**Background**

A municipal utility looks after buried ducts and drains of 150 mm nominal size, which run straight from chamber to chamber. Its crews need a tethered, wheeled inspection crawler that takes a camera through a run and draws a light line behind it. The utility buys by public tender and keeps its equipment running in its own depot, so it has to be able to order wearing parts from more than one supplier.

**Goals**

- Drive forwards and backwards through straight pipes with bores from 140 to 150 mm.
- Pull 40 N steadily in a clean, dry pipe, at 8 m a minute or faster.
- Survive being hauled back by its cord if it sticks: 490 N to the rear, the rating of the tether.
- Let the depot change worn treads with ordinary hand tools.
- Use bearings and seals of standard sizes.

**Constraints**

- Length at most 350 mm, so that it can be turned into the pipe from the bottom of a chamber. Mass at most 3 kg.
- Protection to IP67, in water and grit.
- Supply from the existing reel: 24 V and 30 W, through a four-pin M8 plug to IEC 61076-2-104.
- It carries the utility's sealed camera head, which takes 12 V and 2 W. The head is 23 mm across and 8 mm long, with a flat 10 mm above its axis that must stay on top. Its stem is 14 mm across and 16 mm long.
- 200 crawlers a year, in the middle of the market: price counts, but so does a long life.
- The maker is a small precision machining workshop. The budget carries one simple mould for the whole product, and one fitter assembles and tests each crawler.

The designer's answer:

**Grip in a round pipe**

The 40 N pull decides the layout. I allow 2.5 kg, or 24.5 N. If the treads touch the wall 41 mm from the middle, a 150 mm bore meets them at asin(41/75) = 33° from vertical, and the wheels press with 24.5/cos 33° = 29 N in all. At a friction of 0.6 that pulls 17 N. Ballast would have to bring the crawler to 40 × 0.84/(0.6 × 9.81) = 5.7 kg, nearly twice the limit. Tracks spread the load but add none.

So I press against the crown of the pipe, with two sprung arms on the roof and a free roller on each. With two, one still presses while the other crosses a gap at a joint. Both arms lean toward the middle and add no length.

Between 140 and 150 mm bores the crown rises from 127 to 138 mm above the tyres' lowest point. An arm of 50 mm, pivoted 10 mm above the roof, carries a 38 mm roller whose top moves from 111 mm folded to 146 mm on its stop. That leaves travel at both ends.

Each arm has two torsion springs of 1.8 mm wire, 10 mm mean diameter and 5.3 turns. The legs bend too and count as another 0.6 turn, so each spring gives 190,000 × 1.8⁴/(64 × 10 × 5.9) = 0.53 N m per radian. With 20° of preload a roller presses with 19 N in a 150 mm bore and 22 N in a 140 mm one. The force hardly changes because the lever grows as the arm folds. In the larger bore the tyres now press with (24.5 + 37)/0.84 = 73 N.

**Two drives in a 43 mm frame**

The runs are straight and the round wall centres the wheels, so I need no steering. Two solid axles, 226 mm apart, do the work of four separate drives.

With 74 mm tyres, 40 N asks for 40 × 0.037 = 1.5 N m over both axles. A 28 mm planetary gearmotor gives 0.52 N m at 85 rpm. Through a 2 to 1 gear at 93%, less 0.06 N m for the seals, that is 0.9 N m at the axle. One motor linked to both axles falls short, so each axle gets its own. The pair pulls 1.8/0.037 = 49 N at 42.5 rpm, or 9.9 m a minute.

Each motor is 81 mm long and cannot lie across a 43 mm frame. It lies lengthwise and drives through hardened bevel gears of module 0.8 with 15 and 30 teeth. At the peak of 1.14 N m the teeth push with 1.2/0.0102 = 118 N, while the motor's shaft is rated for 70 N. I therefore run the pinion's hub in its own flanged ball bearing. The milled motor bracket has that seat and the motor's pilot bored in one set-up, so the two are in line.

The axle is 420 stainless, hardened and ground where the seals run. Each wheel's drive flange, turned from 303, sits on a 1 to 5 taper. At 2 N m the M4 end screw draws it on with 2/(0.2 × 0.004) = 2.5 kN. That puts 2.5/(0.1 + 0.12) = 11 kN on the cone, which holds 11 kN × 0.12 × 4.3 mm = 6 N m without play.

**A body that opens at the sides**

An extruded tube with two end caps has less to seal, but it needs a die, and the gears would be out of reach once the axles are in. I mill the frame from 6061-T6 and close each side with a 4 mm plate. The axle bearings sit in bosses that are one piece with the plates, bored in the same set-up as the sealing face. With the left plate off, the fitter sees both gear meshes and sets them with shims.

A 1.8 mm O-ring in a 1.35 mm groove runs inside all 22 screws of each plate and is squeezed by a quarter. The plates land on metal, so the squeeze does not move the bearings. Each axle end has a 10 × 16 × 4 lip seal, with a V-ring outside it against grit. A threaded port in the front face serves for a leak test.

**Wheels, arms and tow eye**

The one mould goes to the tyre, in natural rubber. Its lugs run straight across, so it leaves a two-part mould along its axis. A turned rim and a turned hub cover clamp it. Nine screws, all for a 2 mm key, free a worn tyre.

The arms, their bases and the tow bracket are laser-cut and bent 304 sheet, drilled after bending so that the holes line up. The arm turns on a bronze sleeve clamped by its M5 bolt. The rollers are turned nylon on 608 bearings.

The tow bracket takes 490 N 6.75 mm above its upper screws. Across the 17.2 mm left beside the holes, 2.5 mm sheet sees 490 × 6.75/17.9 = 185 MPa, against a yield of about 210.

**Leads, assembly and service**

The control board stands on the right of the frame's ribs and the motors lie on the left. Every lead has a loop of slack, so the board can be drawn 50 mm out to the right and unplugged in the open. When the crawler is towed back, its motors feed the 24 V rail. Above 26.5 V the board shorts them, and the tyres then skid.

The camera, its cover and the connector go in first, then the motor units, the board and the right plate. The axles follow from the left, then the left plate, the lip seals from outside and the leak test. Wheels, arms and tow bracket come last. A lip seal can be changed without opening the body: the wheel, its flange and key come off first.

**Check against the brief**

- Bores of 140 to 150 mm: met. The arms reach from 126 to 157 mm.
- 40 N: the drives give 49 N. The grip is to be tested. The pull shifts 40 × 49/226 = 9 N from the front axle to the rear, so with the rear axle at its rated 24 N the front tyres need a friction of about 0.6. That is all I reckon with, so the springs must be made stronger, or more friction measured, before release.
- 8 m a minute: met, 9.9 at rated torque.
- 490 N to the rear: met by the tow bracket at 185 MPa, with about a tenth in hand. If the front arm has wedged at a lip, the pull goes through that arm too; arm, pivot and base have to be worked out for it, then tested.
- Treads changed with hand tools: met. The screws need fresh threadlocker.
- Standard bearings and seals: met, with 6800, 608 and F6700 bearings and catalogue seals. Tyres and gearmotors still need a second supplier.
- Length: met, 302 mm from tow eye to front tyres.
- Mass: 2.5 kg by estimate, to be weighed.
- IP67: to be tested.
- 24 V and 30 W: met. Steady running takes about 23 W. I limit each drive to 0.5 A, so at the peak the motors take 2 × 0.5 × 24 = 24 W, and camera and board bring the total to about 27 W. At 0.58 A the motors alone would take 28 W, and the total would come just over 30 W.
- M8 plug: met, four pins to IEC 61076-2-104. Camera head: the seat, 23.1 mm across and 8 mm deep, fits, but the 14 mm bore leaves a 14 mm stem no play and must be opened to 14.1 mm. A flat in the front cover keeps the picture upright.
- One mould: met, for the tyre. Price: not costed; parts and the fitter's hours have to be priced for 200 a year.
- Long life: not shown. Wear of tyres, gears and motors has to be worked out.

Some weak spots stay open. In a wet pipe with a friction of 0.3 the pull drops to about 22 N. The arm that points the way of travel wedges at a lip of more than about 5 mm in a 150 mm bore, because the push then passes through its pivot; the crawler has to back off. With a rigid 226 mm wheelbase it is for straight runs only. There is no brake, so on a slope only the friction of the gearboxes holds it: about 38 N by estimate, against 24.5 N of weight. I have to ask the utility what pull it needs in the wet and how high its lips are; beyond 5 mm the arms need larger rollers.

design.py (build123d, millimetres) builds the pieces and their assembly, and ends with product, the parts list, where each made piece names the folder of its shop programs. Its other words: bodies: what moves as one, the first standing still; joins: how the copies of a body hold; joints: a tree, each at 0 in the pose drawn; stops: copies that meet at the end of a range; couples: gears, screws, belts and cables; rolls: how it runs on the floor; springs: their two ends; cables: drawn only; order: each copy with the way it comes from, and how far; show: about six seconds of the product at work; along: threaded on before the wire is fixed; yearly: how many are made in a year; spec: the ratings, loads, sizes and flows of such a product; drives: what moves each axis; tools: tool points with their payload. Part 1 of 2:

FILE: design.py
"""Tethered pipe crawler: a sealed milled body on two driven axles, with a camera in its front and two sprung roller arms on its roof."""
from math import acos, asin, atan2, ceil, cos, degrees, hypot, pi, radians, sin, sqrt, tan

from build123d import *


# Threads: tap drill, clearance hole
TAP_DRILL = {3: 2.5, 4: 3.3, 5: 4.2, 8: 7}
CLEAR = {3: 3.4, 5: 5.2}
THREAD_DEPTH, DRILL_DEPTH = 7, 8  # blind M3 holes
CSK_D = 6.8  # ISO 10642 M3
DOWEL_D, DOWEL_L = 3, 8  # ISO 2338
DOWEL_PRESS_D, DOWEL_SLIP_D = 2.98, 3.03  # reamed
EDGE, LEAD = 0.5, 0.3  # chamfers on outer edges and on lead-ins
PILOT_PLAY, SEAT_GRIP = 0.04, 0.015  # pilots slide in; a bearing's outer ring is pressed into an N7 seat

# Body; heights are taken from its underside
BODY_L, BODY_H, BODY_R, GROUND_CLEARANCE = 267, 57, 3.5, 16
FRAME_W, PLATE_T = 43, 4
GASKET_CORD, GLAND_W, GLAND_DEPTH = 1.8, 2.5, 1.35  # an O-ring in a closed groove, which the plate squeezes by a quarter
GLAND_INSET, GLAND_R, GLAND_AXLE_R, GLAND_BLEND = 7.2, 13, 14.9, 6  # the groove's middle line runs inside the screws and round the bevel wheels
SCREW_PITCH, SCREWS_IN_ROW = 30, 8
NOTCH_D, NOTCH_DEPTH = 8, 1.5  # the screws at the plates' ends lie in seats that are open to the edge
WHEELBASE, AXLE_H = 226, 21
WALL, END_WALL, ROOF, END_ROOF, CAVITY_R = 9.5, 10.5, 10, 16, 6.5
RIB_X, RIB_T, RIB_W = 7.5, 5, 9  # ribs that tie roof to floor and carry motors and board
TROUGH_X, TROUGH_FLOOR, TROUGH_R = (-18.5, 1.5), 6.5, 10  # the motors lie in a trough behind the sealing face
GEAR_POCKET_D, GEAR_POCKET_X = 25.5, -10.2
PLATE_DOWEL_Y, PLATE_DOWEL_DEPTH, PLATE_DOWEL_HOLE = 90, 6, 2.5
POCKET_W, POCKET_DEPTH, POCKET_H, POCKET_R, POCKET_FLOOR_R, POCKET_CHAMFER = 24, 7, 21, 3.5, 2, 0.7
CONNECTOR_H, CONNECTOR_D, CONNECTOR_L, CONNECTOR_AF, CONNECTOR_HEX_T = 46.5, 8, 9, 11, 2.5  # M8 x 1, IEC 61076-2-104
CONNECTOR_STUD, CONNECTOR_THREAD, CONNECTOR_DRILL, INSERT_D = 8, 11, 17, 7
TEST_PLUG_H, TEST_SEAT_D, TEST_PORT_L = 16, 7.6, 12.5  # M5 port in the front face, for a leak test at 0.3 bar of vacuum
SMALL_CORD, SMALL_GLAND = 1, 0.75  # O-rings under connector and test plug

AXLE_Y, AXLE_Z, ROOF_Z = WHEELBASE / 2, GROUND_CLEARANCE + AXLE_H, GROUND_CLEARANCE + BODY_H
PLATE_X = FRAME_W / 2
CORNER_Y = BODY_L / 2 - BODY_R
ROW_SCREWS = [((i - (SCREWS_IN_ROW - 1) / 2) * SCREW_PITCH, h) for h in (BODY_R, BODY_H - BODY_R) for i in range(SCREWS_IN_ROW)]
NOTCH_SCREWS = [(y, h) for y in (-CORNER_Y, CORNER_Y) for h in (BODY_R, BODY_H / 2, BODY_H - BODY_R)]
SIDE_SCREWS = ROW_SCREWS + NOTCH_SCREWS
PLATE_DOWELS = [(-PLATE_DOWEL_Y, BODY_R), (PLATE_DOWEL_Y, BODY_H - BODY_R)]
AXLES = [(y, AXLE_H) for y in (-AXLE_Y, AXLE_Y)]

# Tow bracket
TOW_W, TOW_H, TOW_TOP, TOW_REACH, TOW_R = 24, 26, 34, 18.5, 3
TOW_T = 2.5  # also the inside radius of its bend
TOW_EYE_D, TOW_EYE_Y = 8, 11.5
TOW_SCREWS = [(x, h) for x in (-7.5, 7.5) for h in (11.5, 26)]

# Front cover and the camera that it clamps
NOSE_T, NOSE_R = 10, 5
NOSE_SCREWS = [(x, BODY_H / 2 + v) for x in (-15, 15) for v in (-19.5, 19.5)]
NOSE_SEAT_D, NOSE_SEAT_DEPTH, NOSE_WINDOW_D, NOSE_FLARE, NOSE_PORT_D = 6.2, 3.5, 18, 1.5, 11
CAMERA_H, CAMERA_D, CAMERA_L, CAMERA_FLAT, CAMERA_R, CAMERA_PLAY = 36, 23, 8, 10, 3.5, 0.1  # the flat keeps the view upright
CAMERA_BORE_D, CAMERA_STEM_L, CAMERA_CORD, CAMERA_SEAT_D, CAMERA_GLAND = 14, 16, 1.5, 17.8, 1.15
GLASS_D, GLASS_T, LENS_D, LENS_L, LAMP_D, LAMP_PCD, LAMPS = 17, 1.5, 7, 1, 2.5, 12, 6

# Axle bearings and seals, in bosses that are one piece with the side plates
AXLE_BEARING = (10, 19, 5, 12.9)  # 6800: bore, outside, width, inner ring
HUB_BOSS_D, HUB_BOSS_H, HUB_LAND_D, HUB_LAND_T = 25, 12, 14, 1.5  # from the sealing face; the land lies between bearing and seal
SEAL_D, SEAL_W, SEAL_GRIP, SEAL_LIP_GRIP = 16, 4, 0.2, 0.6  # shaft seal 10 x 16 x 4, pressed in from outside
V_RING_D, V_RING_W, V_RING_BODY, V_RING_GRIP = 22, 4.5, 3, 0.3  # V-ring VA-16 as fitted: it turns with the wheel and keeps grit from the seal
SEAL_Z = AXLE_BEARING[2] + HUB_LAND_T

# Bevel drive, with the largest wheel that passes inside the O-ring's groove
MODULE, PINION_TEETH, WHEEL_TEETH, FACE_W, BACKLASH, PRESSURE_ANGLE = 0.8, 15, 30, 4, 0.1, 20
PINION_BEARING, BEARING_FLANGE = (10, 15, 4, 11.3), (16.5, 0.8)  # F6700: bore, outside, width, inner ring; its flange takes the thrust
PINION_COLLAR_D, PINION_TOE, PINION_BACK, PINION_SHOULDER, PINION_END = 11.5, 8.7, 12.8, 13.7, 24  # from the cones' apex
PINION_BORE_L, SET_SCREW_AT, SET_SCREW_L, KEY_HOLE_D = 11, 21, 3, 4
WHEEL_HUB_D, WHEEL_FRONT, WHEEL_BACK, WHEEL_END = 16, 5, 8, 14  # from the cones' apex
KEY_W, KEY_L, KEYSEAT_DEPTH, KEYWAY_DEPTH = 3, 8, 1.8, 1.4  # DIN 6885 A 3 x 3 x 8
MOTOR_X = -7  # the motor's axis
MOTOR_D, GEARBOX_L, CAN_D, CAN_L, ENCODER_D, ENCODER_L = 28, 35, 27.7, 38, 27, 8
MOTOR_BOSS_D, MOTOR_BOSS_L, MOTOR_PCD, MOTOR_THREAD = 16, 2, 23, 5
MOTOR_SHAFT_D, MOTOR_SHAFT_L, MOTOR_FLAT, MOTOR_FLAT_L = 6, 13, 2.5, 10
BRACKET_T, BRACKET_H, BRACKET_LEFT, BRACKET_R = 12, 22, 11.5, 2
FOOT_SCREW_SPAN, FOOT_DOWEL_SPAN, FOOT_DOWEL_OUT = 7, 16, 2.5
RATIO = WHEEL_TEETH / PINION_TEETH
MOTOR_FACE = PINION_SHOULDER + BEARING_FLANGE[1] + BRACKET_T  # from the axle
MOTOR_Y, MOTOR_L = AXLE_Y - MOTOR_FACE, GEARBOX_L + CAN_L + ENCODER_L
MOTOR_SCREWS = [(u * MOTOR_PCD / sqrt(8), v * MOTOR_PCD / sqrt(8)) for u in (-1, 1) for v in (-1, 1)]
FOOT_Y = MOTOR_Y + BRACKET_T / 2
FOOT_SCREWS = [(y, AXLE_H + s * FOOT_SCREW_SPAN / 2) for y in (-FOOT_Y, FOOT_Y) for s in (-1, 1)]
FOOT_DOWELS = [(y, AXLE_H + s * FOOT_DOWEL_SPAN / 2) for y in (-FOOT_Y, FOOT_Y) for s in (-1, 1)]

# Axle and drive flange
AXLE_L, AXLE_COLLAR_D, AXLE_FLOAT = 86, 12, 0.05
AXLE_D = AXLE_BEARING[0]
AXLE_PLAY = 0.01
CONE_X, TAPER = 32, 1 / 5  # DIN 254 taper, gauged to 0.03 on the diameter: the flange seats on most of it, and the seal's lip rides up it clear of the keyseat
TAPER_GRIP = 0.01  # on the diameter, once the end screw has drawn the flange 0.05 up the taper
HUB_KEY_W, HUB_KEY_L, HUB_KEY_PLAY = 2, 6, 0.02  # DIN 6885 A 2 x 2 x 6
HUB_KEYSEAT_R, HUB_KEYWAY_R = 3.1, 5.3  # both floors run parallel to the axis
SHIM = (10, 13, 0.5)  # picked by depth gauge, in steps of 0.05: the right one sets the backlash, the left one the float
END_THREAD, END_DRILL, END_RELIEF_D, END_RELIEF_L = 15, 16.5, 4.3, 8  # the thread starts beyond the keyseat, so that the end screw has a length to stretch over
END_WASHER, DRAW_GAP = (4.3, 12, 1.6), 0.5  # DIN 7349 M4; it bears on the flange and stays clear of the axle's end
FLANGE_X, FLANGE_L, FLANGE_D, FLANGE_HUB_D, FLANGE_RECESS_D = 34.5, 10.5, 32, 16, 13
COLLAR_X, SHOULDER_X, WASHER_X = WHEEL_FRONT - MOTOR_X, PLATE_X - SHIM[2] - AXLE_FLOAT, AXLE_L / 2 + DRAW_GAP
KEY_X, HUB_KEY_X = MOTOR_X - (WHEEL_FRONT + WHEEL_END) / 2, (FLANGE_X + AXLE_L / 2) / 2
FLANGE_BORE_L, FLANGE_T = WASHER_X - FLANGE_X, FLANGE_X + FLANGE_L - PLATE_X - HUB_BOSS_H - V_RING_W

# Wheel
TYRE_X, TYRE_W, TREAD_W, SHOULDER_D = 32.5, 13.5, 8.5, 62
TYRE_D = 2 * AXLE_Z
LUGS, GROOVE_W, GROOVE_DEPTH, GROOVE_FLARE, CARCASS_FLAT = 24, 3.6, 2, 0.6, 6
TYRE_STRETCH, TYRE_SQUEEZE = 1.2, 0.8  # stretched on the rim, and clamped between its lip and the cover
RIM_D, RIM_BORE_D, RIM_LIP_D, RIM_LIP_T = 52, 40, 55, 2
RIM_THREAD, RIM_DRILL = 8, 9
COVER_D, COVER_FACE_D, COVER_T, COVER_LAND = 57.5, 53, 3, 0.6
COVER_SPIGOT, COVER_RECESS, COVER_POCKET = 2.5, 1.5, 2.7  # the pocket takes the end screw's head
OUTER_PCD, OUTER_SCREWS, INNER_PCD, INNER_SCREWS = 46, 6, 23, 3
HEAD_SEAT_D, HEAD_SEAT_DEPTH = 6.2, 1.3
REAR_WHEEL_ANGLE, FRONT_WHEEL_ANGLE = 14, 63
COVER_X = TYRE_X + TYRE_W

# Arm base; y runs from the pivot toward the middle of the body
PIVOT_Y, PIVOT_H = 93.5, 10
BASE_T, ARM_T = 2, 1.5  # each is bent to an inside radius of its thickness
BASE_W, BASE_BACK, BASE_FRONT, BASE_TAB, EAR_TOP, EAR_R = 34, 13.5, 33, 1.5, (-2, 16), 4
BASE_SCREW_X, STOP_SCREW_Y, BASE_SCREW_Y = 9.5, -8, 27.5
BASE_HOLES = [(x, y) for y in (STOP_SCREW_Y, (STOP_SCREW_Y + BASE_SCREW_Y) / 2, BASE_SCREW_Y) for x in (-BASE_SCREW_X, BASE_SCREW_X)]
ROOF_SCREWS = [(x, side * (y - PIVOT_Y)) for side in (1, -1) for x, y in BASE_HOLES]

# Arm; y runs from the pivot to the roller
ARM_L, ARM_ANGLE, ARM_W, ARM_HEEL_R = 50, 61, 29, 6
WEB_OUT, WEB_BACK, WEB_FRONT = 8, 6.5, 28
SLEEVE_D, SLEEVE_PLAY = 7, 0.06
FORK_PLAY = 0.4  # sleeve and bushes drop into a fork that is bent 0.4 wide; the bolt then springs it shut on them
SLEEVE_L, FORK_R = BASE_W - 2 * BASE_T - FORK_PLAY, WEB_OUT - 2 * ARM_T
WIRE_D, BASE_LEG = 1.8, 39
COIL_R, COIL_PITCH, COIL_TURNS, ARM_LEG, SPRING_PRELOAD = 5, 1.9, 5, 20, 20
SPRING_X, SPRING_COCK = (-6.2, 6.2), 3.5  # the middle of each coil; under load it cocks on the sleeve, and its long leg splays
LEG_DROP = PIVOT_H - BASE_T - WIRE_D / 2
LEG_SLOPE = degrees(atan2(LEG_DROP, BASE_FRONT) - asin(COIL_R / hypot(BASE_FRONT, LEG_DROP)))
ARM_LEG_GAP = WEB_OUT - ARM_T - WIRE_D / 2 - COIL_R + COIL_TURNS * COIL_PITCH / 2 * sin(radians(SPRING_COCK))
ARM_LEG_RISE = degrees(asin(ARM_LEG_GAP / ARM_LEG))
COIL_ANGLE = 360 * COIL_TURNS + 180 - LEG_SLOPE - ARM_ANGLE - ARM_LEG_RISE
COIL_L = COIL_PITCH * COIL_ANGLE / 360

# Roller
ROLLER_D, ROLLER_W, ROLLER_CROWN, ROLLER_R, ROLLER_MOUTH = 38, 21, 1.6, 3.5, 1
ROLLER_BEARING = (8, 22, 7, 12.5)  # 608: bore, outside, width, inner ring
ROLLER_GRIP, ROLLER_BEAD, ROLLER_BORE_D = 0.2, 0.3, 18  # a bead snaps over each bearing, and holds it when wet nylon swells
BUSH_D, BUSH_PLAY, ROLLER_FLOAT = 11, 0.01, 0.2
ROLLER_BEARING_X = ROLLER_W / 2 - ROLLER_MOUTH
BUSH_L, BUSH_SEAT_L = (ARM_W - FORK_PLAY) / 2 - ARM_T, ROLLER_BEARING_X + ROLLER_FLOAT / 2
ARM_FOLD = ARM_ANGLE - degrees(asin((ROLLER_D / 2 - PIVOT_H) / ARM_L))

# Board, sockets and leads
BOARD_L, BOARD_H, BOARD_T, BOARD_R, BOARD_HOLE_D = 140, 35, 1.6, 2, 3.2
BOARD_HOLE_SPAN = (128, 27)
STANDOFF_L, STANDOFF_AF, STANDOFF_STUD, STANDOFF_THREAD = 5, 5, 5, 4
SOCKET_PITCH, SOCKET_W, SOCKET_H, SOCKET_FLOOR, SOCKET_WALL = 2, 4.5, 6, 1.5, 0.5  # JST PH
PLUG_H, PLUG_GRIP = 6.5, 0.04
SOCKET_V, MOTOR_SOCKET_U, END_SOCKET_U = 13, 33.5, 50  # along the board's upper edge, above the motors
CABLE_D, LOOP_R, LOOP_GAP = 3.2, 10.5, 0.4  # every lead has a full loop of slack, which lies between the motors and the roof
BOARD_OUT = 50  # the board is plugged and unplugged so far out to the right, with its sockets in the open
CLIP_H, CLIP_REACH, CLIP_T, CLIP_W = 36.5, 6, 0.7, 7
CLIP_SCREWS = [(y, CLIP_H) for y in (-FOOT_Y, FOOT_Y)]
MOTOR_SOCKETS, TETHER_SOCKET, CAMERA_SOCKET = [(s * MOTOR_SOCKET_U, SOCKET_V) for s in (1, -1)], (END_SOCKET_U, SOCKET_V), (-END_SOCKET_U, SOCKET_V)
BOARD_X = RIB_X + RIB_T + STANDOFF_L
BOARD_HOLES = [(u * BOARD_HOLE_SPAN[0] / 2, v * BOARD_HOLE_SPAN[1] / 2) for u in (-1, 1) for v in (-1, 1)]
STANDOFFS = [(u, BODY_H / 2 + v) for u, v in BOARD_HOLES]

UP = (Align.CENTER, Align.CENTER, Align.MIN)
DOWN = (Align.CENTER, Align.CENTER, Align.MAX)


def polar(r, angle):
    return r * cos(radians(angle)), r * sin(radians(angle))


def section(points):
    """Half section through the z axis, from (radius, z) corners."""
    with BuildSketch(Plane.XZ) as half:
        with BuildLine():
            Polyline(*points, close=True)
        make_face()
    return half.sketch


def blind_thread(d, thread, drill):
    """The room of a blind tapped hole that goes down from z = 0."""
    with BuildPart(mode=Mode.PRIVATE) as hole:
        Cylinder(d / 2, thread, align=DOWN)
        Cylinder(TAP_DRILL[d] / 2, drill, align=DOWN)
    return hole.part


# ---------------------------------------------------------------- body

def body_outline():
    with BuildSketch() as outline:
        with Locations((0, BODY_H / 2)):
            RectangleRounded(BODY_L, BODY_H, BODY_R)
    return outline.sketch


def gland_outline(out=0.0):
    """What the middle line of the O-ring's groove encloses, or a line so much further out."""
    with BuildSketch() as gland:
        with Locations((0, BODY_H / 2)):
            RectangleRounded(BODY_L - 2 * (GLAND_INSET - out), BODY_H - 2 * (GLAND_INSET - out), GLAND_R + out)
        with Locations(*AXLES):
            Circle(GLAND_AXLE_R + out)
        fillet([v for v in gland.vertices() if abs(hypot(abs(v.X) - AXLE_Y, v.Y - AXLE_H) - GLAND_AXLE_R - out) < 0.001], GLAND_BLEND - out)
    return gland.sketch


def bays(spans):
    """Rounded openings (y from, y to, roof thickness) that stand on the frame's floor."""
    with BuildSketch() as opening:
        for start, end, roof in spans:
            with Locations(((start + end) / 2, (WALL + BODY_H - roof) / 2)):
                RectangleRounded(abs(end - start), BODY_H - WALL - roof, CAVITY_R)
    return opening.sketch


INSIDE_Y, BOARD_RIB_Y = BODY_L / 2 - END_WALL, BOARD_HOLE_SPAN[0] / 2
BOSS_Y = BODY_L / 2 - POCKET_DEPTH - CONNECTOR_STUD  # under the roof the end walls hold the connector's whole thread
CAVITY = [(-INSIDE_Y, INSIDE_Y, END_ROOF), (-BOSS_Y, BOSS_Y, ROOF)]
WINDOWS = [(RIB_W / 2 - BOARD_RIB_Y, BOARD_RIB_Y - RIB_W / 2, ROOF), *[(s * (MOTOR_Y + BRACKET_T), s * INSIDE_Y, END_ROOF) for s in (-1, 1)],
           *[(s * (BOARD_RIB_Y + RIB_W / 2), s * MOTOR_Y, ROOF) for s in (-1, 1)]]


def make_frame():
    left, right = Plane.YZ.offset(-FRAME_W / 2), Plane.YZ.offset(FRAME_W / 2)
    rear, front, roof = Plane.XZ.offset(BODY_L / 2), Plane((0, BODY_L / 2, 0), (-1, 0, 0), (0, 1, 0)), Plane.XY.offset(BODY_H)
    tapped = blind_thread(3, THREAD_DEPTH, DRILL_DEPTH)
    with BuildPart(mode=Mode.PRIVATE) as pocket:
        with BuildSketch(roof.offset(1)):
            with Locations((0, -BODY_L / 2)):
                RectangleRounded(POCKET_W, 2 * POCKET_DEPTH, POCKET_R)
        extrude(amount=-POCKET_H - 1)
        fillet(pocket.edges().group_by(Axis.Z)[0], POCKET_FLOOR_R)
    with BuildPart(mode=Mode.PRIVATE) as mouth:
        for depth, more in ((0, POCKET_CHAMFER), (2 * POCKET_CHAMFER, -POCKET_CHAMFER)):
            with BuildSketch(rear.offset(-depth)):
                with Locations((0, BODY_H)):
                    RectangleRounded(POCKET_W + 2 * more, 2 * (POCKET_H + more), POCKET_FLOOR_R + more)
        loft(ruled=True)
    with BuildPart() as frame:
        extrude(left * body_outline(), amount=FRAME_W, dir=(1, 0, 0))
        chamfer(frame.edges().group_by(Axis.X)[0] + frame.edges().group_by(Axis.X)[-1], LEAD)
        # cavity from both sides, windows between the ribs, room for the bevel wheels and the motors
        extrude(left * bays(CAVITY), amount=FRAME_W / 2 + RIB_X, dir=(1, 0, 0), mode=Mode.SUBTRACT)
        extrude(right * bays(CAVITY), amount=FRAME_W / 2 - RIB_X - RIB_T, dir=(-1, 0, 0), mode=Mode.SUBTRACT)
        extrude(left * bays(WINDOWS), amount=FRAME_W, dir=(1, 0, 0), mode=Mode.SUBTRACT)
        with BuildSketch(left):
            with Locations(*AXLES):
                Circle(GEAR_POCKET_D / 2)
        extrude(amount=FRAME_W / 2 + GEAR_POCKET_X, mode=Mode.SUBTRACT)
        with BuildSketch(Plane.YZ.offset(TROUGH_X[0])):
            with Locations((0, TROUGH_FLOOR + TROUGH_R)):
                SlotCenterToCenter(2 * MOTOR_Y, 2 * TROUGH_R)
        extrude(amount=TROUGH_X[1] - TROUGH_X[0], mode=Mode.SUBTRACT)
        # O-ring grooves, side plate screws and dowels
        for face in (right, Plane(left.origin, (0, -1, 0), (-1, 0, 0))):
            with BuildSketch(face):
                add(gland_outline(GLAND_W / 2))
                add(gland_outline(-GLAND_W / 2), mode=Mode.SUBTRACT)
            extrude(amount=-GLAND_DEPTH, mode=Mode.SUBTRACT)
            with Locations(face):
                with Locations(*SIDE_SCREWS):
                    add(tapped, mode=Mode.SUBTRACT)
                with Locations(*PLATE_DOWELS):
                    Hole(DOWEL_PRESS_D / 2, PLATE_DOWEL_DEPTH + 1)
        # motor brackets, standoffs and cable clips
        with BuildSketch(Plane.YZ.offset(RIB_X)):
            with Locations(*STANDOFFS, *CLIP_SCREWS):
                Circle(3 / 2)
            with Locations(*FOOT_SCREWS):
                Circle(CLEAR[3] / 2)
            with Locations(*FOOT_DOWELS):
                Circle(DOWEL_PRESS_D / 2)
        extrude(amount=RIB_T, mode=Mode.SUBTRACT)
        # arm bases
        with Locations(roof), Locations(*ROOF_SCREWS):
            add(tapped, mode=Mode.SUBTRACT)
        # connector pocket, connector and tow bracket
        add([pocket.part, mouth.part], mode=Mode.SUBTRACT)
        with Locations(rear.offset(-POCKET_DEPTH)), Locations((0, CONNECTOR_H)):
            add(blind_thread(CONNECTOR_D, CONNECTOR_THREAD, CONNECTOR_DRILL), mode=Mode.SUBTRACT)
        with Locations(rear), Locations(*TOW_SCREWS):
            add(tapped, mode=Mode.SUBTRACT)
        # camera, front cover and leak-test port
        with Locations(front):
            with Locations((0, CAMERA_H)):
                CounterBoreHole(CAMERA_BORE_D / 2, CAMERA_SEAT_D / 2, CAMERA_GLAND, CAMERA_STEM_L + 1)
            with Locations(*NOSE_SCREWS):
                add(tapped, mode=Mode.SUBTRACT)
            with Locations((0, TEST_PLUG_H)):
                CounterBoreHole(5 / 2, TEST_SEAT_D / 2, SMALL_GLAND, TEST_PORT_L)
    return frame.part


def make_side_plate():
    """Lies on its sealing face; x runs along the body and y up. The bearings go in from that face, the seals from outside."""
    seat, width, land, seal = (AXLE_BEARING[1] - SEAT_GRIP) / 2, AXLE_BEARING[2], HUB_LAND_D / 2, SEAL_D / 2
    with BuildPart(mode=Mode.PRIVATE) as bore:
        revolve(section([(0, 0), (seat + LEAD, 0), (seat, LEAD), (seat, width), (land, width), (land, SEAL_Z), (seal, SEAL_Z),
                         (seal, HUB_BOSS_H - EDGE), (seal + EDGE, HUB_BOSS_H), (0, HUB_BOSS_H)]), Axis.Z)
    with BuildPart() as plate:
        extrude(body_outline(), amount=PLATE_T)
        chamfer(plate.edges().group_by(Axis.Z)[-1], EDGE)
        chamfer(plate.edges().group_by(Axis.Z)[0], LEAD)
        with Locations(*AXLES):
            Cylinder(HUB_BOSS_D / 2, HUB_BOSS_H, align=UP)
        chamfer(plate.edges().group_by(Axis.Z)[-1], LEAD)
        with Locations(*AXLES):
            add(bore.part, mode=Mode.SUBTRACT)
        with BuildSketch():
            with Locations(*SIDE_SCREWS):
                Circle(CLEAR[3] / 2)
        extrude(amount=PLATE_T, mode=Mode.SUBTRACT)
        with Locations((0, 0, PLATE_T)), Locations(*NOTCH_SCREWS):
            Hole(NOTCH_D / 2, NOTCH_DEPTH)
        with BuildSketch():
            with Locations(*PLATE_DOWELS):
                Circle(DOWEL_SLIP_D / 2)
        extrude(amount=PLATE_DOWEL_HOLE, mode=Mode.SUBTRACT)
    return plate.part


def make_gasket():
    """The O-ring as it lies in the frame's groove, unbroken inside every screw and dowel."""
    with BuildPart() as gasket:
        with BuildSketch(Plane.YZ):
            with Locations((GLAND_INSET, 0)):
                Circle(GASKET_CORD / 2)
        sweep(path=gland_outline().wire())
    return gasket.part


def nose_outline():
    with BuildSketch() as outline:
        with Locations((0, BODY_H / 2)):
            RectangleRounded(FRAME_W, BODY_H, NOSE_R)
    return outline.sketch


def camera_outline(play=0.0):
    """The camera's head, with its flat on top."""
    with BuildSketch() as head:
        Circle((CAMERA_D + play) / 2)
        with Locations((0, CAMERA_FLAT + play / 2)):
            Rectangle(CAMERA_D, CAMERA_D, align=(Align.CENTER, Align.MIN), mode=Mode.SUBTRACT)
        fillet(head.vertices().group_by(Axis.Y)[-1], CAMERA_R)
    return head.sketch


def make_front_cover():
    """z = 0 lies on the frame's front face, and y is the height. It clamps the camera on its O-ring and shields the glass."""
    with BuildPart() as cover:
        extrude(nose_outline(), amount=NOSE_T)
        chamfer(cover.edges().group_by(Axis.Z)[-1], EDGE)
        chamfer(cover.edges().group_by(Axis.Z)[0], LEAD)
        extrude(Pos(Y=CAMERA_H) * camera_outline(CAMERA_PLAY), amount=CAMERA_L, mode=Mode.SUBTRACT)
        with Locations((0, 0, NOSE_T)):
            with Locations((0, CAMERA_H)):
                CounterSinkHole(NOSE_WINDOW_D / 2, NOSE_WINDOW_D / 2 + NOSE_FLARE, counter_sink_angle=90)
            with Locations((0, TEST_PLUG_H)):
                Hole(NOSE_PORT_D / 2)
            with Locations(*NOSE_SCREWS):
                CounterBoreHole(CLEAR[3] / 2, NOSE_SEAT_D / 2, NOSE_SEAT_DEPTH)
    return cover.part


def make_tow_bracket():
    """Its back lies on y = 0; z is the height on the frame."""
    with BuildPart() as tow:
        with BuildSketch(Plane.YZ) as angle:
            with BuildLine():
                Polyline((0, TOW_TOP - TOW_H), (0, TOW_TOP), (-TOW_REACH, TOW_TOP), (-TOW_REACH, TOW_TOP - TOW_T),
                         (-TOW_T, TOW_TOP - TOW_T), (-TOW_T, TOW_TOP - TOW_H), close=True)
            make_face()
            fillet(angle.vertices().sort_by_distance((-TOW_T, TOW_TOP - TOW_T))[0], TOW_T)
            fillet(angle.vertices().sort_by_distance((0, TOW_TOP))[0], 2 * TOW_T)
        extrude(amount=TOW_W / 2, both=True)
        fillet(tow.edges().filter_by(Axis.Y).group_by(Axis.Z)[0] + tow.edges().filter_by(Axis.Z).group_by(Axis.Y)[0], TOW_R)
        with Locations((0, -TOW_EYE_Y, TOW_TOP)):
            Hole(TOW_EYE_D / 2, TOW_T)
        with BuildSketch(Plane.XZ):
            with Locations(*TOW_SCREWS):
                Circle(CLEAR[3] / 2)
        extrude(amount=TOW_T, mode=Mode.SUBTRACT)
    return tow.part


# ---------------------------------------------------------------- drive

def taper_d(x):
    """The diameter of the wheel's seat, so far from the middle of the axle."""
    return AXLE_D - AXLE_PLAY - TAPER * (x - CONE_X)


def make_axle():
    """Along z, with the bevel wheel's seat toward -z. The wheel is shut in between the collar and the left bearing."""
    collar, journal, end = AXLE_COLLAR_D / 2, (AXLE_D - AXLE_PLAY) / 2, taper_d(AXLE_L / 2 - LEAD) / 2

    def half(shoulder):
        return [(collar, shoulder - LEAD), (collar - LEAD, shoulder), (journal, shoulder), (journal, CONE_X),
                (end, AXLE_L / 2 - LEAD), (end - LEAD, AXLE_L / 2), (0, AXLE_L / 2)]

    with BuildPart() as axle:
        revolve(section([(r, -z) for r, z in reversed(half(COLLAR_X))] + half(SHOULDER_X)), Axis.Z)
        with Locations(*AXLE_ENDS):
            with Locations((0, 0, AXLE_L / 2)):
                add(blind_thread(4, END_THREAD, END_DRILL), mode=Mode.SUBTRACT)
                Cylinder(END_RELIEF_D / 2, END_RELIEF_L, align=DOWN, mode=Mode.SUBTRACT)
            with Locations(HUB_KEYSEAT):
                add(make_key(HUB_KEY_W, HUB_KEY_L), mode=Mode.SUBTRACT)
        with Locations(KEYSEAT):
            add(make_key(KEY_W, KEY_L), mode=Mode.SUBTRACT)
    return axle.part


AXLE_ENDS = (Location(), Rot(Y=180))  # all three keyseats face +y
KEYSEAT = Location(Plane((0, AXLE_D / 2 - KEYSEAT_DEPTH, KEY_X), (0, 0, 1), (0, 1, 0)))
HUB_KEYSEAT = Location(Plane((0, HUB_KEYSEAT_R, HUB_KEY_X), (0, 0, 1), (0, 1, 0)))


def bracket_outline():
    with BuildSketch() as outline:
        with Locations((-BRACKET_LEFT, 0)):
            Rectangle(BRACKET_LEFT + RIB_X - MOTOR_X, BRACKET_H, align=(Align.MIN, Align.CENTER))
        fillet(outline.vertices().group_by(Axis.X)[0], BRACKET_R)
    return outline.sketch


def make_motor_bracket():
    """The motor's face lies on z = 0, in line with the pinion's bearing at the far end of the bore; the sole is toward +x."""
    seat, pilot, step = (PINION_BEARING[1] - SEAT_GRIP) / 2, MOTOR_BOSS_D / 2, MOTOR_BOSS_L + EDGE
    with BuildPart() as bracket:
        extrude(bracket_outline(), amount=BRACKET_T)
        revolve(section([(0, 0), (pilot + LEAD, 0), (pilot, LEAD), (pilot, step), (seat, step), (seat, BRACKET_T - LEAD),
                         (seat + LEAD, BRACKET_T), (0, BRACKET_T)]), Axis.Z, mode=Mode.SUBTRACT)
        with Locations(*MOTOR_SCREWS):
            Hole(CLEAR[3] / 2)
        with Locations(Plane.YZ.offset(RIB_X - MOTOR_X)), Locations((0, BRACKET_T / 2)):
            with GridLocations(FOOT_SCREW_SPAN, 0, 2, 1):
                Hole(3 / 2, RIB_X - MOTOR_X)
            with GridLocations(FOOT_DOWEL_SPAN, 0, 2, 1):
                Hole(DOWEL_SLIP_D / 2, FOOT_DOWEL_OUT + EDGE)
        # the key for the pinion's set screw goes in here
        with Locations(Plane.YZ), Locations((0, MOTOR_FACE - SET_SCREW_AT)):
            Cylinder(KEY_HOLE_D / 2, BRACKET_LEFT, align=DOWN, mode=Mode.SUBTRACT)
    return bracket.part


def bevel_gear(teeth, mate, bore, hub_d, front, back, end):
    """Straight bevel gear with its cone's apex at the origin, its hub toward -z and a tooth gap toward +x."""
    cone, distance = atan2(teeth, mate), MODULE * hypot(teeth, mate) / 2
    toe, pitch_r = 1 - FACE_W / distance, MODULE * teeth / 2
    virtual_r = pitch_r / cos(cone)
    base_r, involute = virtual_r * cos(radians(PRESSURE_ANGLE)), lambda a: tan(a) - a

    def on_back_cone(height, k=1.0):
        return k * (pitch_r + height * cos(cone)), -k * (distance * cos(cone) - height * sin(cone))

    def flank(height, side):
        r = virtual_r + height
        half = (pi * MODULE / 4 + BACKLASH / 4) / virtual_r - involute(radians(PRESSURE_ANGLE)) + involute(acos(min(base_r / r, 1)))
        return r * cos(half) - virtual_r, side * r * sin(half)

    def gap_section(k):
        r, z = on_back_cone(0, k)
        with BuildSketch(Plane((r, 0, z), (cos(cone), 0, sin(cone)), (-sin(cone), 0, cos(cone)))) as gap:
            with BuildLine():
                heights = (-1.25 * MODULE, max(base_r - virtual_r, -0.7 * MODULE), 0.3 * MODULE, 1.2 * MODULE)
                one, other = ([Vector(flank(h, side)) * k for h in heights] for side in (1, -1))
                Polyline(one[1], one[0], other[0], other[1])
                ThreePointArc(*one[1:])
                ThreePointArc(*other[1:])
                Line(one[-1], other[-1])
            make_face()
        return gap.sketch

    with BuildPart(mode=Mode.PRIVATE) as gap:
        loft([gap_section(1.05), gap_section(toe - 0.05)], ruled=True)
    heel_root, toe_root = on_back_cone(-2 * MODULE), on_back_cone(-1.7 * MODULE, toe)
    with BuildPart() as gear:
        revolve(section([(bore / 2, -front), (toe_root[0], -front), on_back_cone(MODULE, toe), on_back_cone(MODULE), heel_root, (heel_root[0], -back),
                         (hub_d / 2, -back), (hub_d / 2, -end), (bore / 2, -end)]), Axis.Z)
        with PolarLocations(0, teeth):
            add(gap.part, mode=Mode.SUBTRACT)
    return gear.part


def make_bevel_pinion():
    """Its hub runs in a ball bearing; the shoulder on that bearing's inner ring sets the mounting distance."""
    hub = (PINION_BEARING[0] - AXLE_PLAY) / 2
    with BuildPart() as pinion:
        add(bevel_gear(PINION_TEETH, WHEEL_TEETH, 0, PINION_COLLAR_D, PINION_TOE, PINION_BACK, PINION_SHOULDER))
        with Locations((0, 0, -PINION_SHOULDER)):
            Cylinder(hub, PINION_END - PINION_SHOULDER, align=DOWN)
        chamfer(pinion.edges().sort_by(Axis.Z)[0], LEAD)
        with Locations(Rot(X=180)), Locations((0, 0, PINION_END)):
            CounterSinkHole(MOTOR_SHAFT_D / 2, MOTOR_SHAFT_D / 2 + LEAD, PINION_BORE_L, counter_sink_angle=90)
        with Locations(Plane.YZ), Locations((0, -SET_SCREW_AT)):
            Cylinder(3 / 2, PINION_COLLAR_D, align=UP, mode=Mode.SUBTRACT)
    return pinion.part


def make_bevel_wheel():
    with BuildPart() as wheel:
        add(bevel_gear(WHEEL_TEETH, PINION_TEETH, AXLE_D, WHEEL_HUB_D, WHEEL_FRONT, WHEEL_BACK, WHEEL_END))
        Box(KEY_W + AXLE_PLAY, AXLE_D / 2 + KEYWAY_DEPTH, WHEEL_END, align=(Align.CENTER, Align.MIN, Align.MAX), mode=Mode.SUBTRACT)
    return wheel.part


def make_gearmotor():
    """Planetary gearbox, motor can and encoder cap, out of which the lead comes; the face lies on z = 0."""
    with BuildPart() as motor:
        Cylinder(MOTOR_D / 2, GEARBOX_L, align=DOWN)
        Cylinder(CAN_D / 2, GEARBOX_L + CAN_L, align=DOWN)
        Cylinder(ENCODER_D / 2, MOTOR_L, align=DOWN)
        Cylinder((MOTOR_BOSS_D - PILOT_PLAY) / 2, MOTOR_BOSS_L, align=UP)
        with Locations((0, 0, MOTOR_BOSS_L)):
            Hole(MOTOR_SHAFT_D / 2 + 0.03, MOTOR_BOSS_L + MOTOR_THREAD + 0.5)
        with Locations(*MOTOR_SCREWS):
            Cylinder(3 / 2, MOTOR_THREAD, align=DOWN, mode=Mode.SUBTRACT)
    return motor.part


def make_gearmotor_shaft():
    with BuildPart() as shaft:
        with Locations((0, 0, MOTOR_SHAFT_L)):
            Cylinder((MOTOR_SHAFT_D - AXLE_PLAY) / 2, MOTOR_SHAFT_L + MOTOR_THREAD, align=DOWN)
        chamfer(shaft.edges().sort_by(Axis.Z)[-1], LEAD)
        with Locations((MOTOR_FLAT, 0, MOTOR_SHAFT_L)):
            Box(MOTOR_SHAFT_D, MOTOR_SHAFT_D, MOTOR_FLAT_L, align=(Align.MIN, Align.CENTER, Align.MAX), mode=Mode.SUBTRACT)
    return shaft.part


# ---------------------------------------------------------------- wheel; z points outboard

def make_drive_flange():
    """Its taper bore sits on the axle without play; a puller goes into the three screw holes."""
    r, hub, back = (FLANGE_D - PILOT_PLAY) / 2, FLANGE_HUB_D / 2, FLANGE_L - FLANGE_T
    wide, narrow = ((taper_d(x) - TAPER_GRIP) / 2 for x in (FLANGE_X + LEAD, WASHER_X))
    with BuildPart() as flange:
        revolve(section([(wide + LEAD, 0), (hub - EDGE, 0), (hub, EDGE), (hub, back), (r - LEAD, back), (r, back + LEAD), (r, FLANGE_L - LEAD),
                         (r - LEAD, FLANGE_L), (FLANGE_RECESS_D / 2 + LEAD, FLANGE_L), (FLANGE_RECESS_D / 2, FLANGE_L - LEAD),
                         (FLANGE_RECESS_D / 2, FLANGE_BORE_L), (narrow, FLANGE_BORE_L), (wide, LEAD)]), Axis.Z)
        Box(HUB_KEY_W + HUB_KEY_PLAY, HUB_KEYWAY_R, FLANGE_L, align=(Align.CENTER, Align.MIN, Align.MIN), mode=Mode.SUBTRACT)
        with Locations((0, 0, FLANGE_L)), PolarLocations(INNER_PCD / 2, INNER_SCREWS):
            Hole(3 / 2)
    return flange.part


def make_rim():
    bore, seat, lip = RIM_BORE_D / 2, RIM_D / 2, RIM_LIP_D / 2
    with BuildPart() as rim:
        revolve(section([(bore + EDGE, 0), (lip - EDGE, 0), (lip, EDGE), (lip, RIM_LIP_T), (seat, RIM_LIP_T), (seat, TYRE_W - EDGE),
                         (seat - EDGE, TYRE_W), (bore + LEAD, TYRE_W), (bore, TYRE_W - LEAD), (bore, EDGE)]), Axis.Z)
        with Locations((0, 0, TYRE_W)), PolarLocations(OUTER_PCD / 2, OUTER_SCREWS):
            add(blind_thread(3, RIM_THREAD, RIM_DRILL), mode=Mode.SUBTRACT)
    return rim.part


def make_hub_cover():
    """z = 0 lies on the rim."""
    spigot, recess, r = (RIM_BORE_D - PILOT_PLAY) / 2, FLANGE_D / 2, COVER_D / 2
    floor = COVER_RECESS - COVER_SPIGOT
    with BuildPart() as cover:
        revolve(section([(0, floor), (recess, floor), (recess, LEAD - COVER_SPIGOT), (recess + LEAD, -COVER_SPIGOT), (spigot - LEAD, -COVER_SPIGOT),
                         (spigot, LEAD - COVER_SPIGOT), (spigot, 0), (r, 0), (r, COVER_LAND), (COVER_FACE_D / 2, COVER_T), (0, COVER_T)]), Axis.Z)
        with Locations((0, 0, floor)):
            Cylinder(FLANGE_RECESS_D / 2, COVER_POCKET, align=UP, mode=Mode.SUBTRACT)
        with Locations((0, 0, COVER_T)):
            with PolarLocations(OUTER_PCD / 2, OUTER_SCREWS):
                CounterBoreHole(CLEAR[3] / 2, HEAD_SEAT_D / 2, HEAD_SEAT_DEPTH)
            with PolarLocations(INNER_PCD / 2, INNER_SCREWS):
                CounterSinkHole(CLEAR[3] / 2, CSK_D / 2, counter_sink_angle=90)
    return cover.part


def make_tyre():
    r, bore, lip, bead = TYRE_D / 2, (RIM_D - TYRE_STRETCH) / 2, (RIM_LIP_D - TYRE_STRETCH) / 2, RIM_LIP_T - TYRE_SQUEEZE
    root, shoulder = r - GROOVE_DEPTH, (SHOULDER_D / 2, TYRE_W)
    with BuildPart() as tyre:
        # lugs: the tread's ring, less the grooves
        revolve(section([(lip, 0), (r - EDGE, 0), (r, EDGE), (r, TREAD_W), shoulder, (lip, TYRE_W)]), Axis.Z)
        with BuildSketch():
            with PolarLocations(root, LUGS, start_angle=180 / LUGS):
                Polygon((-TREAD_W / 2, -GROOVE_W / 2), (0, -GROOVE_W / 2), (2 * GROOVE_DEPTH, -GROOVE_W / 2 - 2 * GROOVE_FLARE),
                        (2 * GROOVE_DEPTH, GROOVE_W / 2 + 2 * GROOVE_FLARE), (0, GROOVE_W / 2), (-TREAD_W / 2, GROOVE_W / 2), align=None)
        extrude(amount=TYRE_W, mode=Mode.SUBTRACT)
        # carcass, with the bead that rim and cover clamp
        with BuildSketch(Plane.XZ):
            with BuildLine():
                Polyline(shoulder, (bore, TYRE_W), (bore, bead), (lip, bead), (lip, 0), (root, 0), (root, CARCASS_FLAT))
                TangentArc((root, CARCASS_FLAT), shoulder, tangent=(0, 1))
            make_face()
        revolve(axis=Axis.Z)
    return tyre.part


# ---------------------------------------------------------------- pressure arm

def channel(width, t):
    """Floor and both bends of a channel across x that stands on z = 0."""
    with BuildSketch(Plane.XZ) as folded:
        with Locations((0, 3 * t)):
            RectangleRounded(width, 6 * t, 2 * t)
            RectangleRounded(width - 2 * t, 4 * t, t, mode=Mode.SUBTRACT)
        Rectangle(2 * width, 4 * t, mode=Mode.INTERSECT)
    return folded.sketch


def ear_outline():
    """An ear from the end of its bend up, with y and z of the base as x and y."""
    with BuildSketch() as ear:
        Polygon((-BASE_BACK, 2 * BASE_T), (BASE_FRONT, 2 * BASE_T), EAR_TOP, align=None)
        fillet(ear.vertices().sort_by(Axis.Y)[-1], EAR_R)
    return ear.sketch


def make_arm_base():
    """Stands on z = 0, with the pivot above the origin."""
    with BuildPart() as base:
        extrude(Pos(Y=-BASE_BACK) * channel(BASE_W, BASE_T), amount=BASE_BACK + BASE_FRONT, dir=(0, 1, 0))
        with Locations((0, -BASE_BACK)):
            Box(BASE_W - 4 * BASE_T, 2 * BASE_TAB, BASE_T, align=UP)
        for x in (-BASE_W / 2, BASE_W / 2 - BASE_T):
            extrude(Plane.YZ.offset(x) * ear_outline(), amount=BASE_T, dir=(1, 0, 0))
        with Locations((0, 0, PIVOT_H)), Locations(Rot(Y=90), Rot(Y=-90)), Locations((0, 0, BASE_W / 2)):
            CounterSinkHole(CLEAR[5] / 2, CLEAR[5] / 2 + EDGE, BASE_T, counter_sink_angle=90)
        with BuildSketch():
            with Locations(*BASE_HOLES):
                Circle(CLEAR[3] / 2)
        extrude(amount=BASE_T, mode=Mode.SUBTRACT)
    return base.part


def arm_side_outline():
    """A side of the arm from the end of its bend down, with y and z of the arm as x and y."""
    heel = ARM_HEEL_R - WEB_BACK
    with BuildSketch() as side:
        with BuildLine():
            Polyline((ARM_L, FORK_R), (-WEB_BACK, FORK_R), (-WEB_BACK, 0))
            RadiusArc((-WEB_BACK, 0), (heel, -ARM_HEEL_R), -ARM_HEEL_R)
            Polyline((heel, -ARM_HEEL_R), (WEB_FRONT, -ARM_HEEL_R), (ARM_L, -FORK_R))
            ThreePointArc((ARM_L, -FORK_R), (ARM_L + FORK_R, 0), (ARM_L, FORK_R))
        make_face()
    return side.sketch


def make_arm():
    """Turns about the x axis; the web lies toward +z."""
    with BuildPart() as arm:
        extrude(Location((0, -WEB_BACK, WEB_OUT), (0, 180, 0)) * channel(ARM_W, ARM_T), amount=WEB_BACK + WEB_FRONT, dir=(0, 1, 0))
        for x in (-ARM_W / 2, ARM_W / 2 - ARM_T):
            extrude(Plane.YZ.offset(x) * arm_side_outline(), amount=ARM_T, dir=(1, 0, 0))
        for y, d in ((0, SLEEVE_D), (ARM_L, CLEAR[5])):
            with Locations((0, y)), Locations(Rot(Y=90), Rot(Y=-90)), Locations((0, 0, ARM_W / 2)):
                CounterSinkHole(d / 2, d / 2 + LEAD, ARM_T, counter_sink_angle=90)
    return arm.part


def make_pivot_sleeve():
    with BuildPart() as sleeve:
        Cylinder((SLEEVE_D - SLEEVE_PLAY) / 2, SLEEVE_L)
        chamfer(sleeve.edges().filter_by(GeomType.CIRCLE), LEAD)
        Hole(CLEAR[5] / 2)
    return sleeve.part


def make_torsion_spring():
    """Coiled about the z axis. The long leg leaves the coil at z = 0, toward -y."""
    with BuildPart() as spring:
        with BuildLine() as coil:
            Helix(COIL_PITCH, COIL_L, COIL_R)
        with BuildSketch(Plane.XZ):
            with Locations((COIL_R, 0)):
                Circle(WIRE_D / 2)
        sweep(path=coil.line, is_frenet=True)
        for end, leg in zip(spring.faces().filter_by(GeomType.PLANE).sort_by(Axis.Z), (BASE_LEG, ARM_LEG)):
            extrude(end, amount=leg)
    return spring.part


def roller_seat():
    """(radius, z) from the roller's side in: lead-in, bead and bearing seat."""
    side, bead, seat = ROLLER_W / 2, ROLLER_BEARING[1] / 2 - ROLLER_BEAD, (ROLLER_BEARING[1] - ROLLER_GRIP) / 2
    return [(bead + EDGE, side), (bead, side - EDGE), (seat, ROLLER_BEARING_X), (seat, ROLLER_BEARING_X - ROLLER_BEARING[2])]


def roller_section():
    side, edge = ROLLER_W / 2, ROLLER_D / 2 - ROLLER_CROWN
    with BuildSketch() as half:
        with BuildLine():
            inside = [(edge, side), *roller_seat(), (ROLLER_BORE_D / 2, ROLLER_BEARING_X - ROLLER_BEARING[2])]
            Polyline(*inside, *[(r, -z) for r, z in reversed(inside)])
            ThreePointArc((edge, -side), (ROLLER_D / 2, 0), (edge, side))
        make_face()
        fillet(half.vertices().group_by(Axis.X)[-1], ROLLER_R)
    return half.sketch


def make_roller():
    with BuildPart() as roller:
        revolve(Plane.XZ * roller_section(), Axis.Z)
    return roller.part


def make_roller_bush():
    """Two of them meet at z = 0 and carry the clamp of the bolt."""
    bore, seat, collar = CLEAR[5] / 2, (ROLLER_BEARING[0] - BUSH_PLAY) / 2, BUSH_D / 2
    with BuildPart() as bush:
        revolve(section([(bore, 0), (seat - LEAD, 0), (seat, LEAD), (seat, BUSH_SEAT_L), (collar, BUSH_SEAT_L),
                         (collar, BUSH_L - EDGE), (collar - EDGE, BUSH_L), (bore, BUSH_L)]), Axis.Z)
    return bush.part


# ---------------------------------------------------------------- electrics

def make_control_board():
    with BuildPart() as board:
        with BuildSketch():
            RectangleRounded(BOARD_L, BOARD_H, BOARD_R)
            with Locations(*BOARD_HOLES):
                Circle(BOARD_HOLE_D / 2, mode=Mode.SUBTRACT)
        extrude(amount=BOARD_T)
    return board.part


def make_socket(ways):
    """JST PH header, its row along y, with a keyway in one wall."""
    with BuildPart(mode=Mode.PRIVATE) as socket:
        Box(SOCKET_W, (ways + 1) * SOCKET_PITCH, SOCKET_H, align=UP)
        with Locations((0, 0, SOCKET_FLOOR)):
            Box(SOCKET_W - 2 * SOCKET_WALL, (ways + 1) * SOCKET_PITCH - 2 * SOCKET_WALL, SOCKET_H, align=UP, mode=Mode.SUBTRACT)
            with Locations((1, 0)):
                Box(SOCKET_W, (ways - 2) * SOCKET_PITCH, SOCKET_H, align=UP, mode=Mode.SUBTRACT)
    return socket.part

def make_plug(ways):
    with BuildPart() as plug:
        Box(SOCKET_W - 2 * SOCKET_WALL + PLUG_GRIP, (ways + 1) * SOCKET_PITCH - 2 * SOCKET_WALL + PLUG_GRIP, PLUG_H, align=UP)
        with Locations((SOCKET_W / 4, 0)):
            Box(SOCKET_W / 2, (ways - 2) * SOCKET_PITCH, PLUG_H, align=UP)
        with Locations((0, 0, PLUG_H)):
            Box(SOCKET_W, (ways + 1) * SOCKET_PITCH, 1, align=DOWN)
    return plug.part


def make_tether_connector():
    """M8 four-pin panel connector, IEC 61076-2-104; its hexagon bears on z = 0 and holds the O-ring."""
    r, flat, corner = CONNECTOR_D / 2, CONNECTOR_AF / 2, CONNECTOR_AF / sqrt(3)
    with BuildPart() as connector:
        with BuildSketch():
            RegularPolygon(flat, 6, major_radius=False, rotation=30)
        extrude(amount=CONNECTOR_HEX_T)
        revolve(section([(0, 0), (corner + 0.1, 0), (corner + 0.1, CONNECTOR_HEX_T - EDGE), (flat - 0.1, CONNECTOR_HEX_T), (0, CONNECTOR_HEX_T)]), Axis.Z, mode=Mode.INTERSECT)
        Cylinder(r + 1.3 * SMALL_CORD, SMALL_GLAND, align=UP, mode=Mode.SUBTRACT)
        Cylinder(r + EDGE, CONNECTOR_HEX_T + 1, align=UP)
        Cylinder(r + EDGE, SMALL_GLAND, align=UP, mode=Mode.SUBTRACT)
        with Locations((0, 0, -CONNECTOR_STUD)):
            Cylinder(r, CONNECTOR_STUD + CONNECTOR_L, align=UP)
        chamfer(connector.edges().sort_by(Axis.Z)[-1], LEAD)
        with Locations((0, 0, CONNECTOR_L)):
            Hole(INSERT_D / 2, CONNECTOR_L - CONNECTOR_HEX_T)
    return connector.part


def make_connector_insert():
    pins, pin_l = [(-1.7, 0.5), (1.7, 0.5), (-1.1, -1.45), (1.1, -1.45)], 4
    with BuildPart() as insert:
        with Locations((0, 0, CONNECTOR_L)):
            Cylinder((INSERT_D + PLUG_GRIP) / 2, CONNECTOR_L - CONNECTOR_HEX_T, align=DOWN)
            Hole(INSERT_D / 2 - EDGE, pin_l + 1)
        with Locations((0, 0, CONNECTOR_L - 1)), Locations(*pins):
            Cylinder(0.5, pin_l, align=DOWN)
    return insert.part


def make_camera():
    """Sealed camera with a ring of lamps round its lens; its head bears on z = 0 and looks toward +z."""
    floor = CAMERA_L - GLASS_T - LENS_L
    with BuildPart() as camera:
        extrude(camera_outline(), amount=CAMERA_L)
        Cylinder((CAMERA_BORE_D - CAMERA_PLAY) / 2, CAMERA_STEM_L, align=DOWN)
        chamfer(camera.edges().group_by(Axis.Z)[0] + camera.edges().group_by(Axis.Z)[-1], EDGE)
        with Locations((0, 0, CAMERA_L)):
            CounterBoreHole(GLASS_D / 2 - EDGE, GLASS_D / 2, GLASS_T, GLASS_T + LENS_L)
        with Locations((0, 0, floor)):
            Cylinder(LENS_D / 2, LENS_L, align=UP)
            with PolarLocations(LAMP_PCD / 2, LAMPS):
                Cylinder(LAMP_D / 2, LENS_L / 2, align=UP)
    return camera.part


def make_camera_glass():
    with BuildPart() as glass:
        with Locations((0, 0, CAMERA_L)):
            Cylinder((GLASS_D - PILOT_PLAY) / 2, GLASS_T, align=DOWN)
    return glass.part


def make_cable_clip():
    """Nylon P-clip; its screw stands on the origin and its loop runs along x."""
    r = CABLE_D / 2 + CLIP_T
    with BuildPart() as clip:
        with BuildSketch(Plane.YZ):
            with Locations((-CLIP_W / 2, 0)):
                Rectangle(CLIP_W / 2 + CLIP_REACH, 2 * CLIP_T, align=(Align.MIN, Align.MIN))
            with Locations((CLIP_REACH, r)):
                Circle(r)
                Circle(CABLE_D / 2, mode=Mode.SUBTRACT)
        extrude(amount=CLIP_W / 2, both=True)
        Hole(CLEAR[3] / 2)
    return clip.part


# ---------------------------------------------------------------- standard parts

HEX_KEY = {"cap": {3: 2.5}, "button": {3: 2, 4: 2.5, 5: 3}, "countersunk": {3: 2}, "set": {3: 1.5}}
HEADS = {"cap": {3: (5.5, 3)}, "button": {3: (5.7, 1.65), 4: (7.6, 2.2), 5: (9.5, 2.75)}}
NUT_M3_H = 2.4


def make_screw(kind, d, length):
    """ISO 4762 cap, ISO 7380 button, ISO 10642 countersunk or ISO 4026 set screw."""
    r, key = d / 2, HEX_KEY[kind][d]
    head_d, top = HEADS.get(kind, {}).get(d, (d, 0))
    shank = [(0, top), (0, -length), (r - 0.12 * d, -length), (r, 0.12 * d - length)]
    with BuildPart() as screw:
        with BuildSketch(Plane.XZ):
            with BuildLine():
                if kind == "button":
                    Polyline((0.7 * key, top), *shank, (r, 0), (head_d / 2, 0), (head_d / 2, 0.15 * top))
                    RadiusArc((head_d / 2, 0.15 * top), (0.7 * key, top), -0.6 * head_d)
                elif kind == "cap":
                    Polyline(*shank, (r, 0), (head_d / 2, 0), (head_d / 2, 0.9 * top), (0.45 * head_d, top), close=True)
                elif kind == "countersunk":
                    Polyline(*shank, (r, -0.62 * d), (1.12 * d, 0), close=True)
                else:
                    Polyline(*shank, (r, 0), close=True)
            make_face()
        revolve(axis=Axis.Z)
        with BuildSketch(Plane.XY.offset(top)):
            RegularPolygon(key / 2, 6, major_radius=False)
        extrude(amount=-0.6 * key, mode=Mode.SUBTRACT)
    return screw.part


def make_nut(d, across_flats, height, collar=0.0):
    """ISO 4032 nut, or ISO 7040 with the collar of its nylon insert."""
    r, corner = across_flats / 2, across_flats / sqrt(3)
    with BuildPart() as nut:
        with BuildSketch():
            RegularPolygon(r, 6, major_radius=False)
        extrude(amount=height)
        revolve(section([(0, 0), (r - 0.05, 0), (corner + 0.1, corner - r), (corner + 0.1, height - corner + r), (r - 0.05, height), (0, height)]), Axis.Z, mode=Mode.INTERSECT)
        if collar:
            with Locations((0, 0, height)):
                Cylinder(r - 0.25, collar, align=UP)
            fillet(nut.edges().sort_by(Axis.Z)[-1], 0.6)
        Hole(d / 2)
    return nut.part


def make_ring(bore, outside, width):
    with BuildPart() as ring:
        Cylinder(outside / 2, width, align=UP)
        Hole(bore / 2)
    return ring.part


def make_outer_ring(bore, outside, width, inner):
    """A ball bearing's outer ring with its two shields or seals."""
    r, land, shield = outside / 2, outside / 2 - (outside - bore) / 6, inner / 2 + 0.1
    with BuildPart() as ring:
        revolve(section([(shield, LEAD), (land, LEAD), (land, 0), (r, 0), (r, width), (land, width), (land, width - LEAD), (shield, width - LEAD)]), Axis.Z)
    return ring.part


def make_flanged_ring():
    """The outer ring of the pinion's bearing, with its flange at the top."""
    with BuildPart() as ring:
        add(make_outer_ring(*PINION_BEARING))
        with Locations((0, 0, PINION_BEARING[2] - BEARING_FLANGE[1])):
            add(make_ring(PINION_BEARING[1], *BEARING_FLANGE))
    return ring.part


def make_v_ring():
    """Its body grips the drive flange's hub, and its lip presses on the boss at z = 0."""
    bore, r, hinge = (FLANGE_HUB_D - V_RING_GRIP) / 2, V_RING_D / 2, V_RING_W - V_RING_BODY
    with BuildPart() as ring:
        revolve(section([(bore, V_RING_W), (bore, hinge), (r - 0.5, -V_RING_GRIP), (r, -V_RING_GRIP), (r, 0.4), (bore + 1.3, hinge + 0.3),
                         (r, hinge + 0.8), (r - 1, V_RING_W)]), Axis.Z)
    return ring.part


def make_shaft_seal():
    """Its open side and its lip face the water, toward +z."""
    r, heel, lip = (SEAL_D + SEAL_GRIP) / 2, AXLE_D / 2 + 0.3, (AXLE_D - SEAL_LIP_GRIP) / 2
    with BuildPart() as seal:
        revolve(section([(heel, 0), (r, 0), (r, SEAL_W), (r - 0.9, SEAL_W), (r - 0.9, 1), (heel + 0.8, 1), (heel + 0.8, SEAL_W - 0.6),
                         (heel, SEAL_W - 0.6), (lip, SEAL_W - 1.2), (heel, 1)]), Axis.Z)
    return seal.part


def make_o_ring(bore, cord):
    with BuildPart() as ring:
        Torus((bore + cord) / 2, cord / 2)
    return ring.part


def make_dowel():
    with BuildPart() as dowel:
        Cylinder(DOWEL_D / 2, DOWEL_L, align=UP)
        chamfer(dowel.edges().filter_by(GeomType.CIRCLE), LEAD)
    return dowel.part


def make_key(width, length):
    with BuildPart() as key:
        with BuildSketch():
            SlotOverall(length, width)
        extrude(amount=width)
    return key.part


def make_standoff():
    with BuildPart() as standoff:
        with BuildSketch():
            RegularPolygon(STANDOFF_AF / 2, 6, major_radius=False)
        extrude(amount=STANDOFF_L)
        Cylinder(3 / 2, STANDOFF_STUD, align=DOWN)
        with Locations((0, 0, STANDOFF_L)):
            Hole(3 / 2, STANDOFF_THREAD)
    return standoff.part


# ---------------------------------------------------------------- places

BODY = Pos(Z=GROUND_CLEARANCE)
RIGHT, LEFT = Location(Plane.YZ), Location(Plane((0, 0, 0), (0, -1, 0), (-1, 0, 0)))
SIDES = [BODY * side for side in (RIGHT, LEFT)]  # x along the body, y up, z outboard
REAR_FACE = BODY * Location(Plane.XZ.offset(BODY_L / 2))
CONNECTOR = REAR_FACE * Pos(0, CONNECTOR_H, -POCKET_DEPTH)
FRONT_FACE = BODY * Location(Plane((0, BODY_L / 2, 0), (-1, 0, 0), (0, 1, 0)))
TEST_PORT, CAMERA = FRONT_FACE * Pos(Y=TEST_PLUG_H), FRONT_FACE * Pos(Y=CAMERA_H)
BOSSES = [side * Pos(y, h, PLATE_X) for side in SIDES for y, h in AXLES]
SHAFTS = [Pos(0, y, AXLE_Z) * RIGHT * Rot(Z=angle) for y, angle in ((-AXLE_Y, REAR_WHEEL_ANGLE), (AXLE_Y, FRONT_WHEEL_ANGLE))]
HUBS = [shaft * end for shaft in SHAFTS for end in AXLE_ENDS]  # rear right, rear left, front right, front left
MOTORS = [Location(Plane((MOTOR_X, s * MOTOR_Y, AXLE_Z), (1, 0, 0), (0, s, 0))) for s in (-1, 1)]
PINION_PITCH = 360 / PINION_TEETH
PINION_ANGLES = [180 - PINION_PITCH / 2 + -RATIO * angle % PINION_PITCH for angle in (REAR_WHEEL_ANGLE, FRONT_WHEEL_ANGLE)]  # in mesh, set screw to the left
MOTOR_SHAFTS = [motor * Rot(Z=angle) for motor, angle in zip(MOTORS, PINION_ANGLES)]
PINION_BEARINGS = [motor * Pos(Z=MOTOR_FACE - PINION_SHOULDER - PINION_BEARING[2]) for motor in MOTORS]
BOARD = BODY * Pos(BOARD_X + BOARD_T, 0, BODY_H / 2) * LEFT
*BOARD_SOCKETS, TETHER_PLACE, CAMERA_PLACE = (BOARD * Pos(u, v, BOARD_T) * Rot(Z=-90) for u, v in (*MOTOR_SOCKETS, TETHER_SOCKET, CAMERA_SOCKET))
CLIPS = [BODY * Pos(RIB_X, y, h) * LEFT for y, h in CLIP_SCREWS]
BASES = [Rot(Z=turn) * Pos(0, -PIVOT_Y, ROOF_Z) for turn in (0, 180)]
ARMS = [base * Pos(Z=PIVOT_H) * Rot(X=ARM_ANGLE) for base in BASES]
PIVOTS = [Pos(arm.position) * RIGHT for arm in ARMS]
ROLLERS = [Pos((arm * Pos(Y=ARM_L)).position) * RIGHT for arm in ARMS]
ROLLER_ENDS = [roller * end for roller in ROLLERS for end in (Location(), Rot(X=180))]
COIL = Rot(X=-LEG_SLOPE) * Rot(Z=-SPRING_COCK) * Location(Plane((COIL_L / 2, 0, 0), (0, 0, -1), (-1, 0, 0)))
SPRINGS = [base * Pos(x, 0, PIVOT_H) * COIL for base in BASES for x in SPRING_X]

if __name__ == "__main__":
    side_plate, gasket, seal, v_ring = make_side_plate(), make_gasket(), make_shaft_seal(), make_v_ring()
    axle, flange, rim, cover, tyre = make_axle(), make_drive_flange(), make_rim(), make_hub_cover(), make_tyre()
    motor, motor_shaft, bracket, pinion, bevel_wheel = make_gearmotor(), make_gearmotor_shaft(), make_motor_bracket(), make_bevel_pinion(), make_bevel_wheel()
    base, arm, sleeve, spring, roller, bush = make_arm_base(), make_arm(), make_pivot_sleeve(), make_torsion_spring(), make_roller(), make_roller_bush()
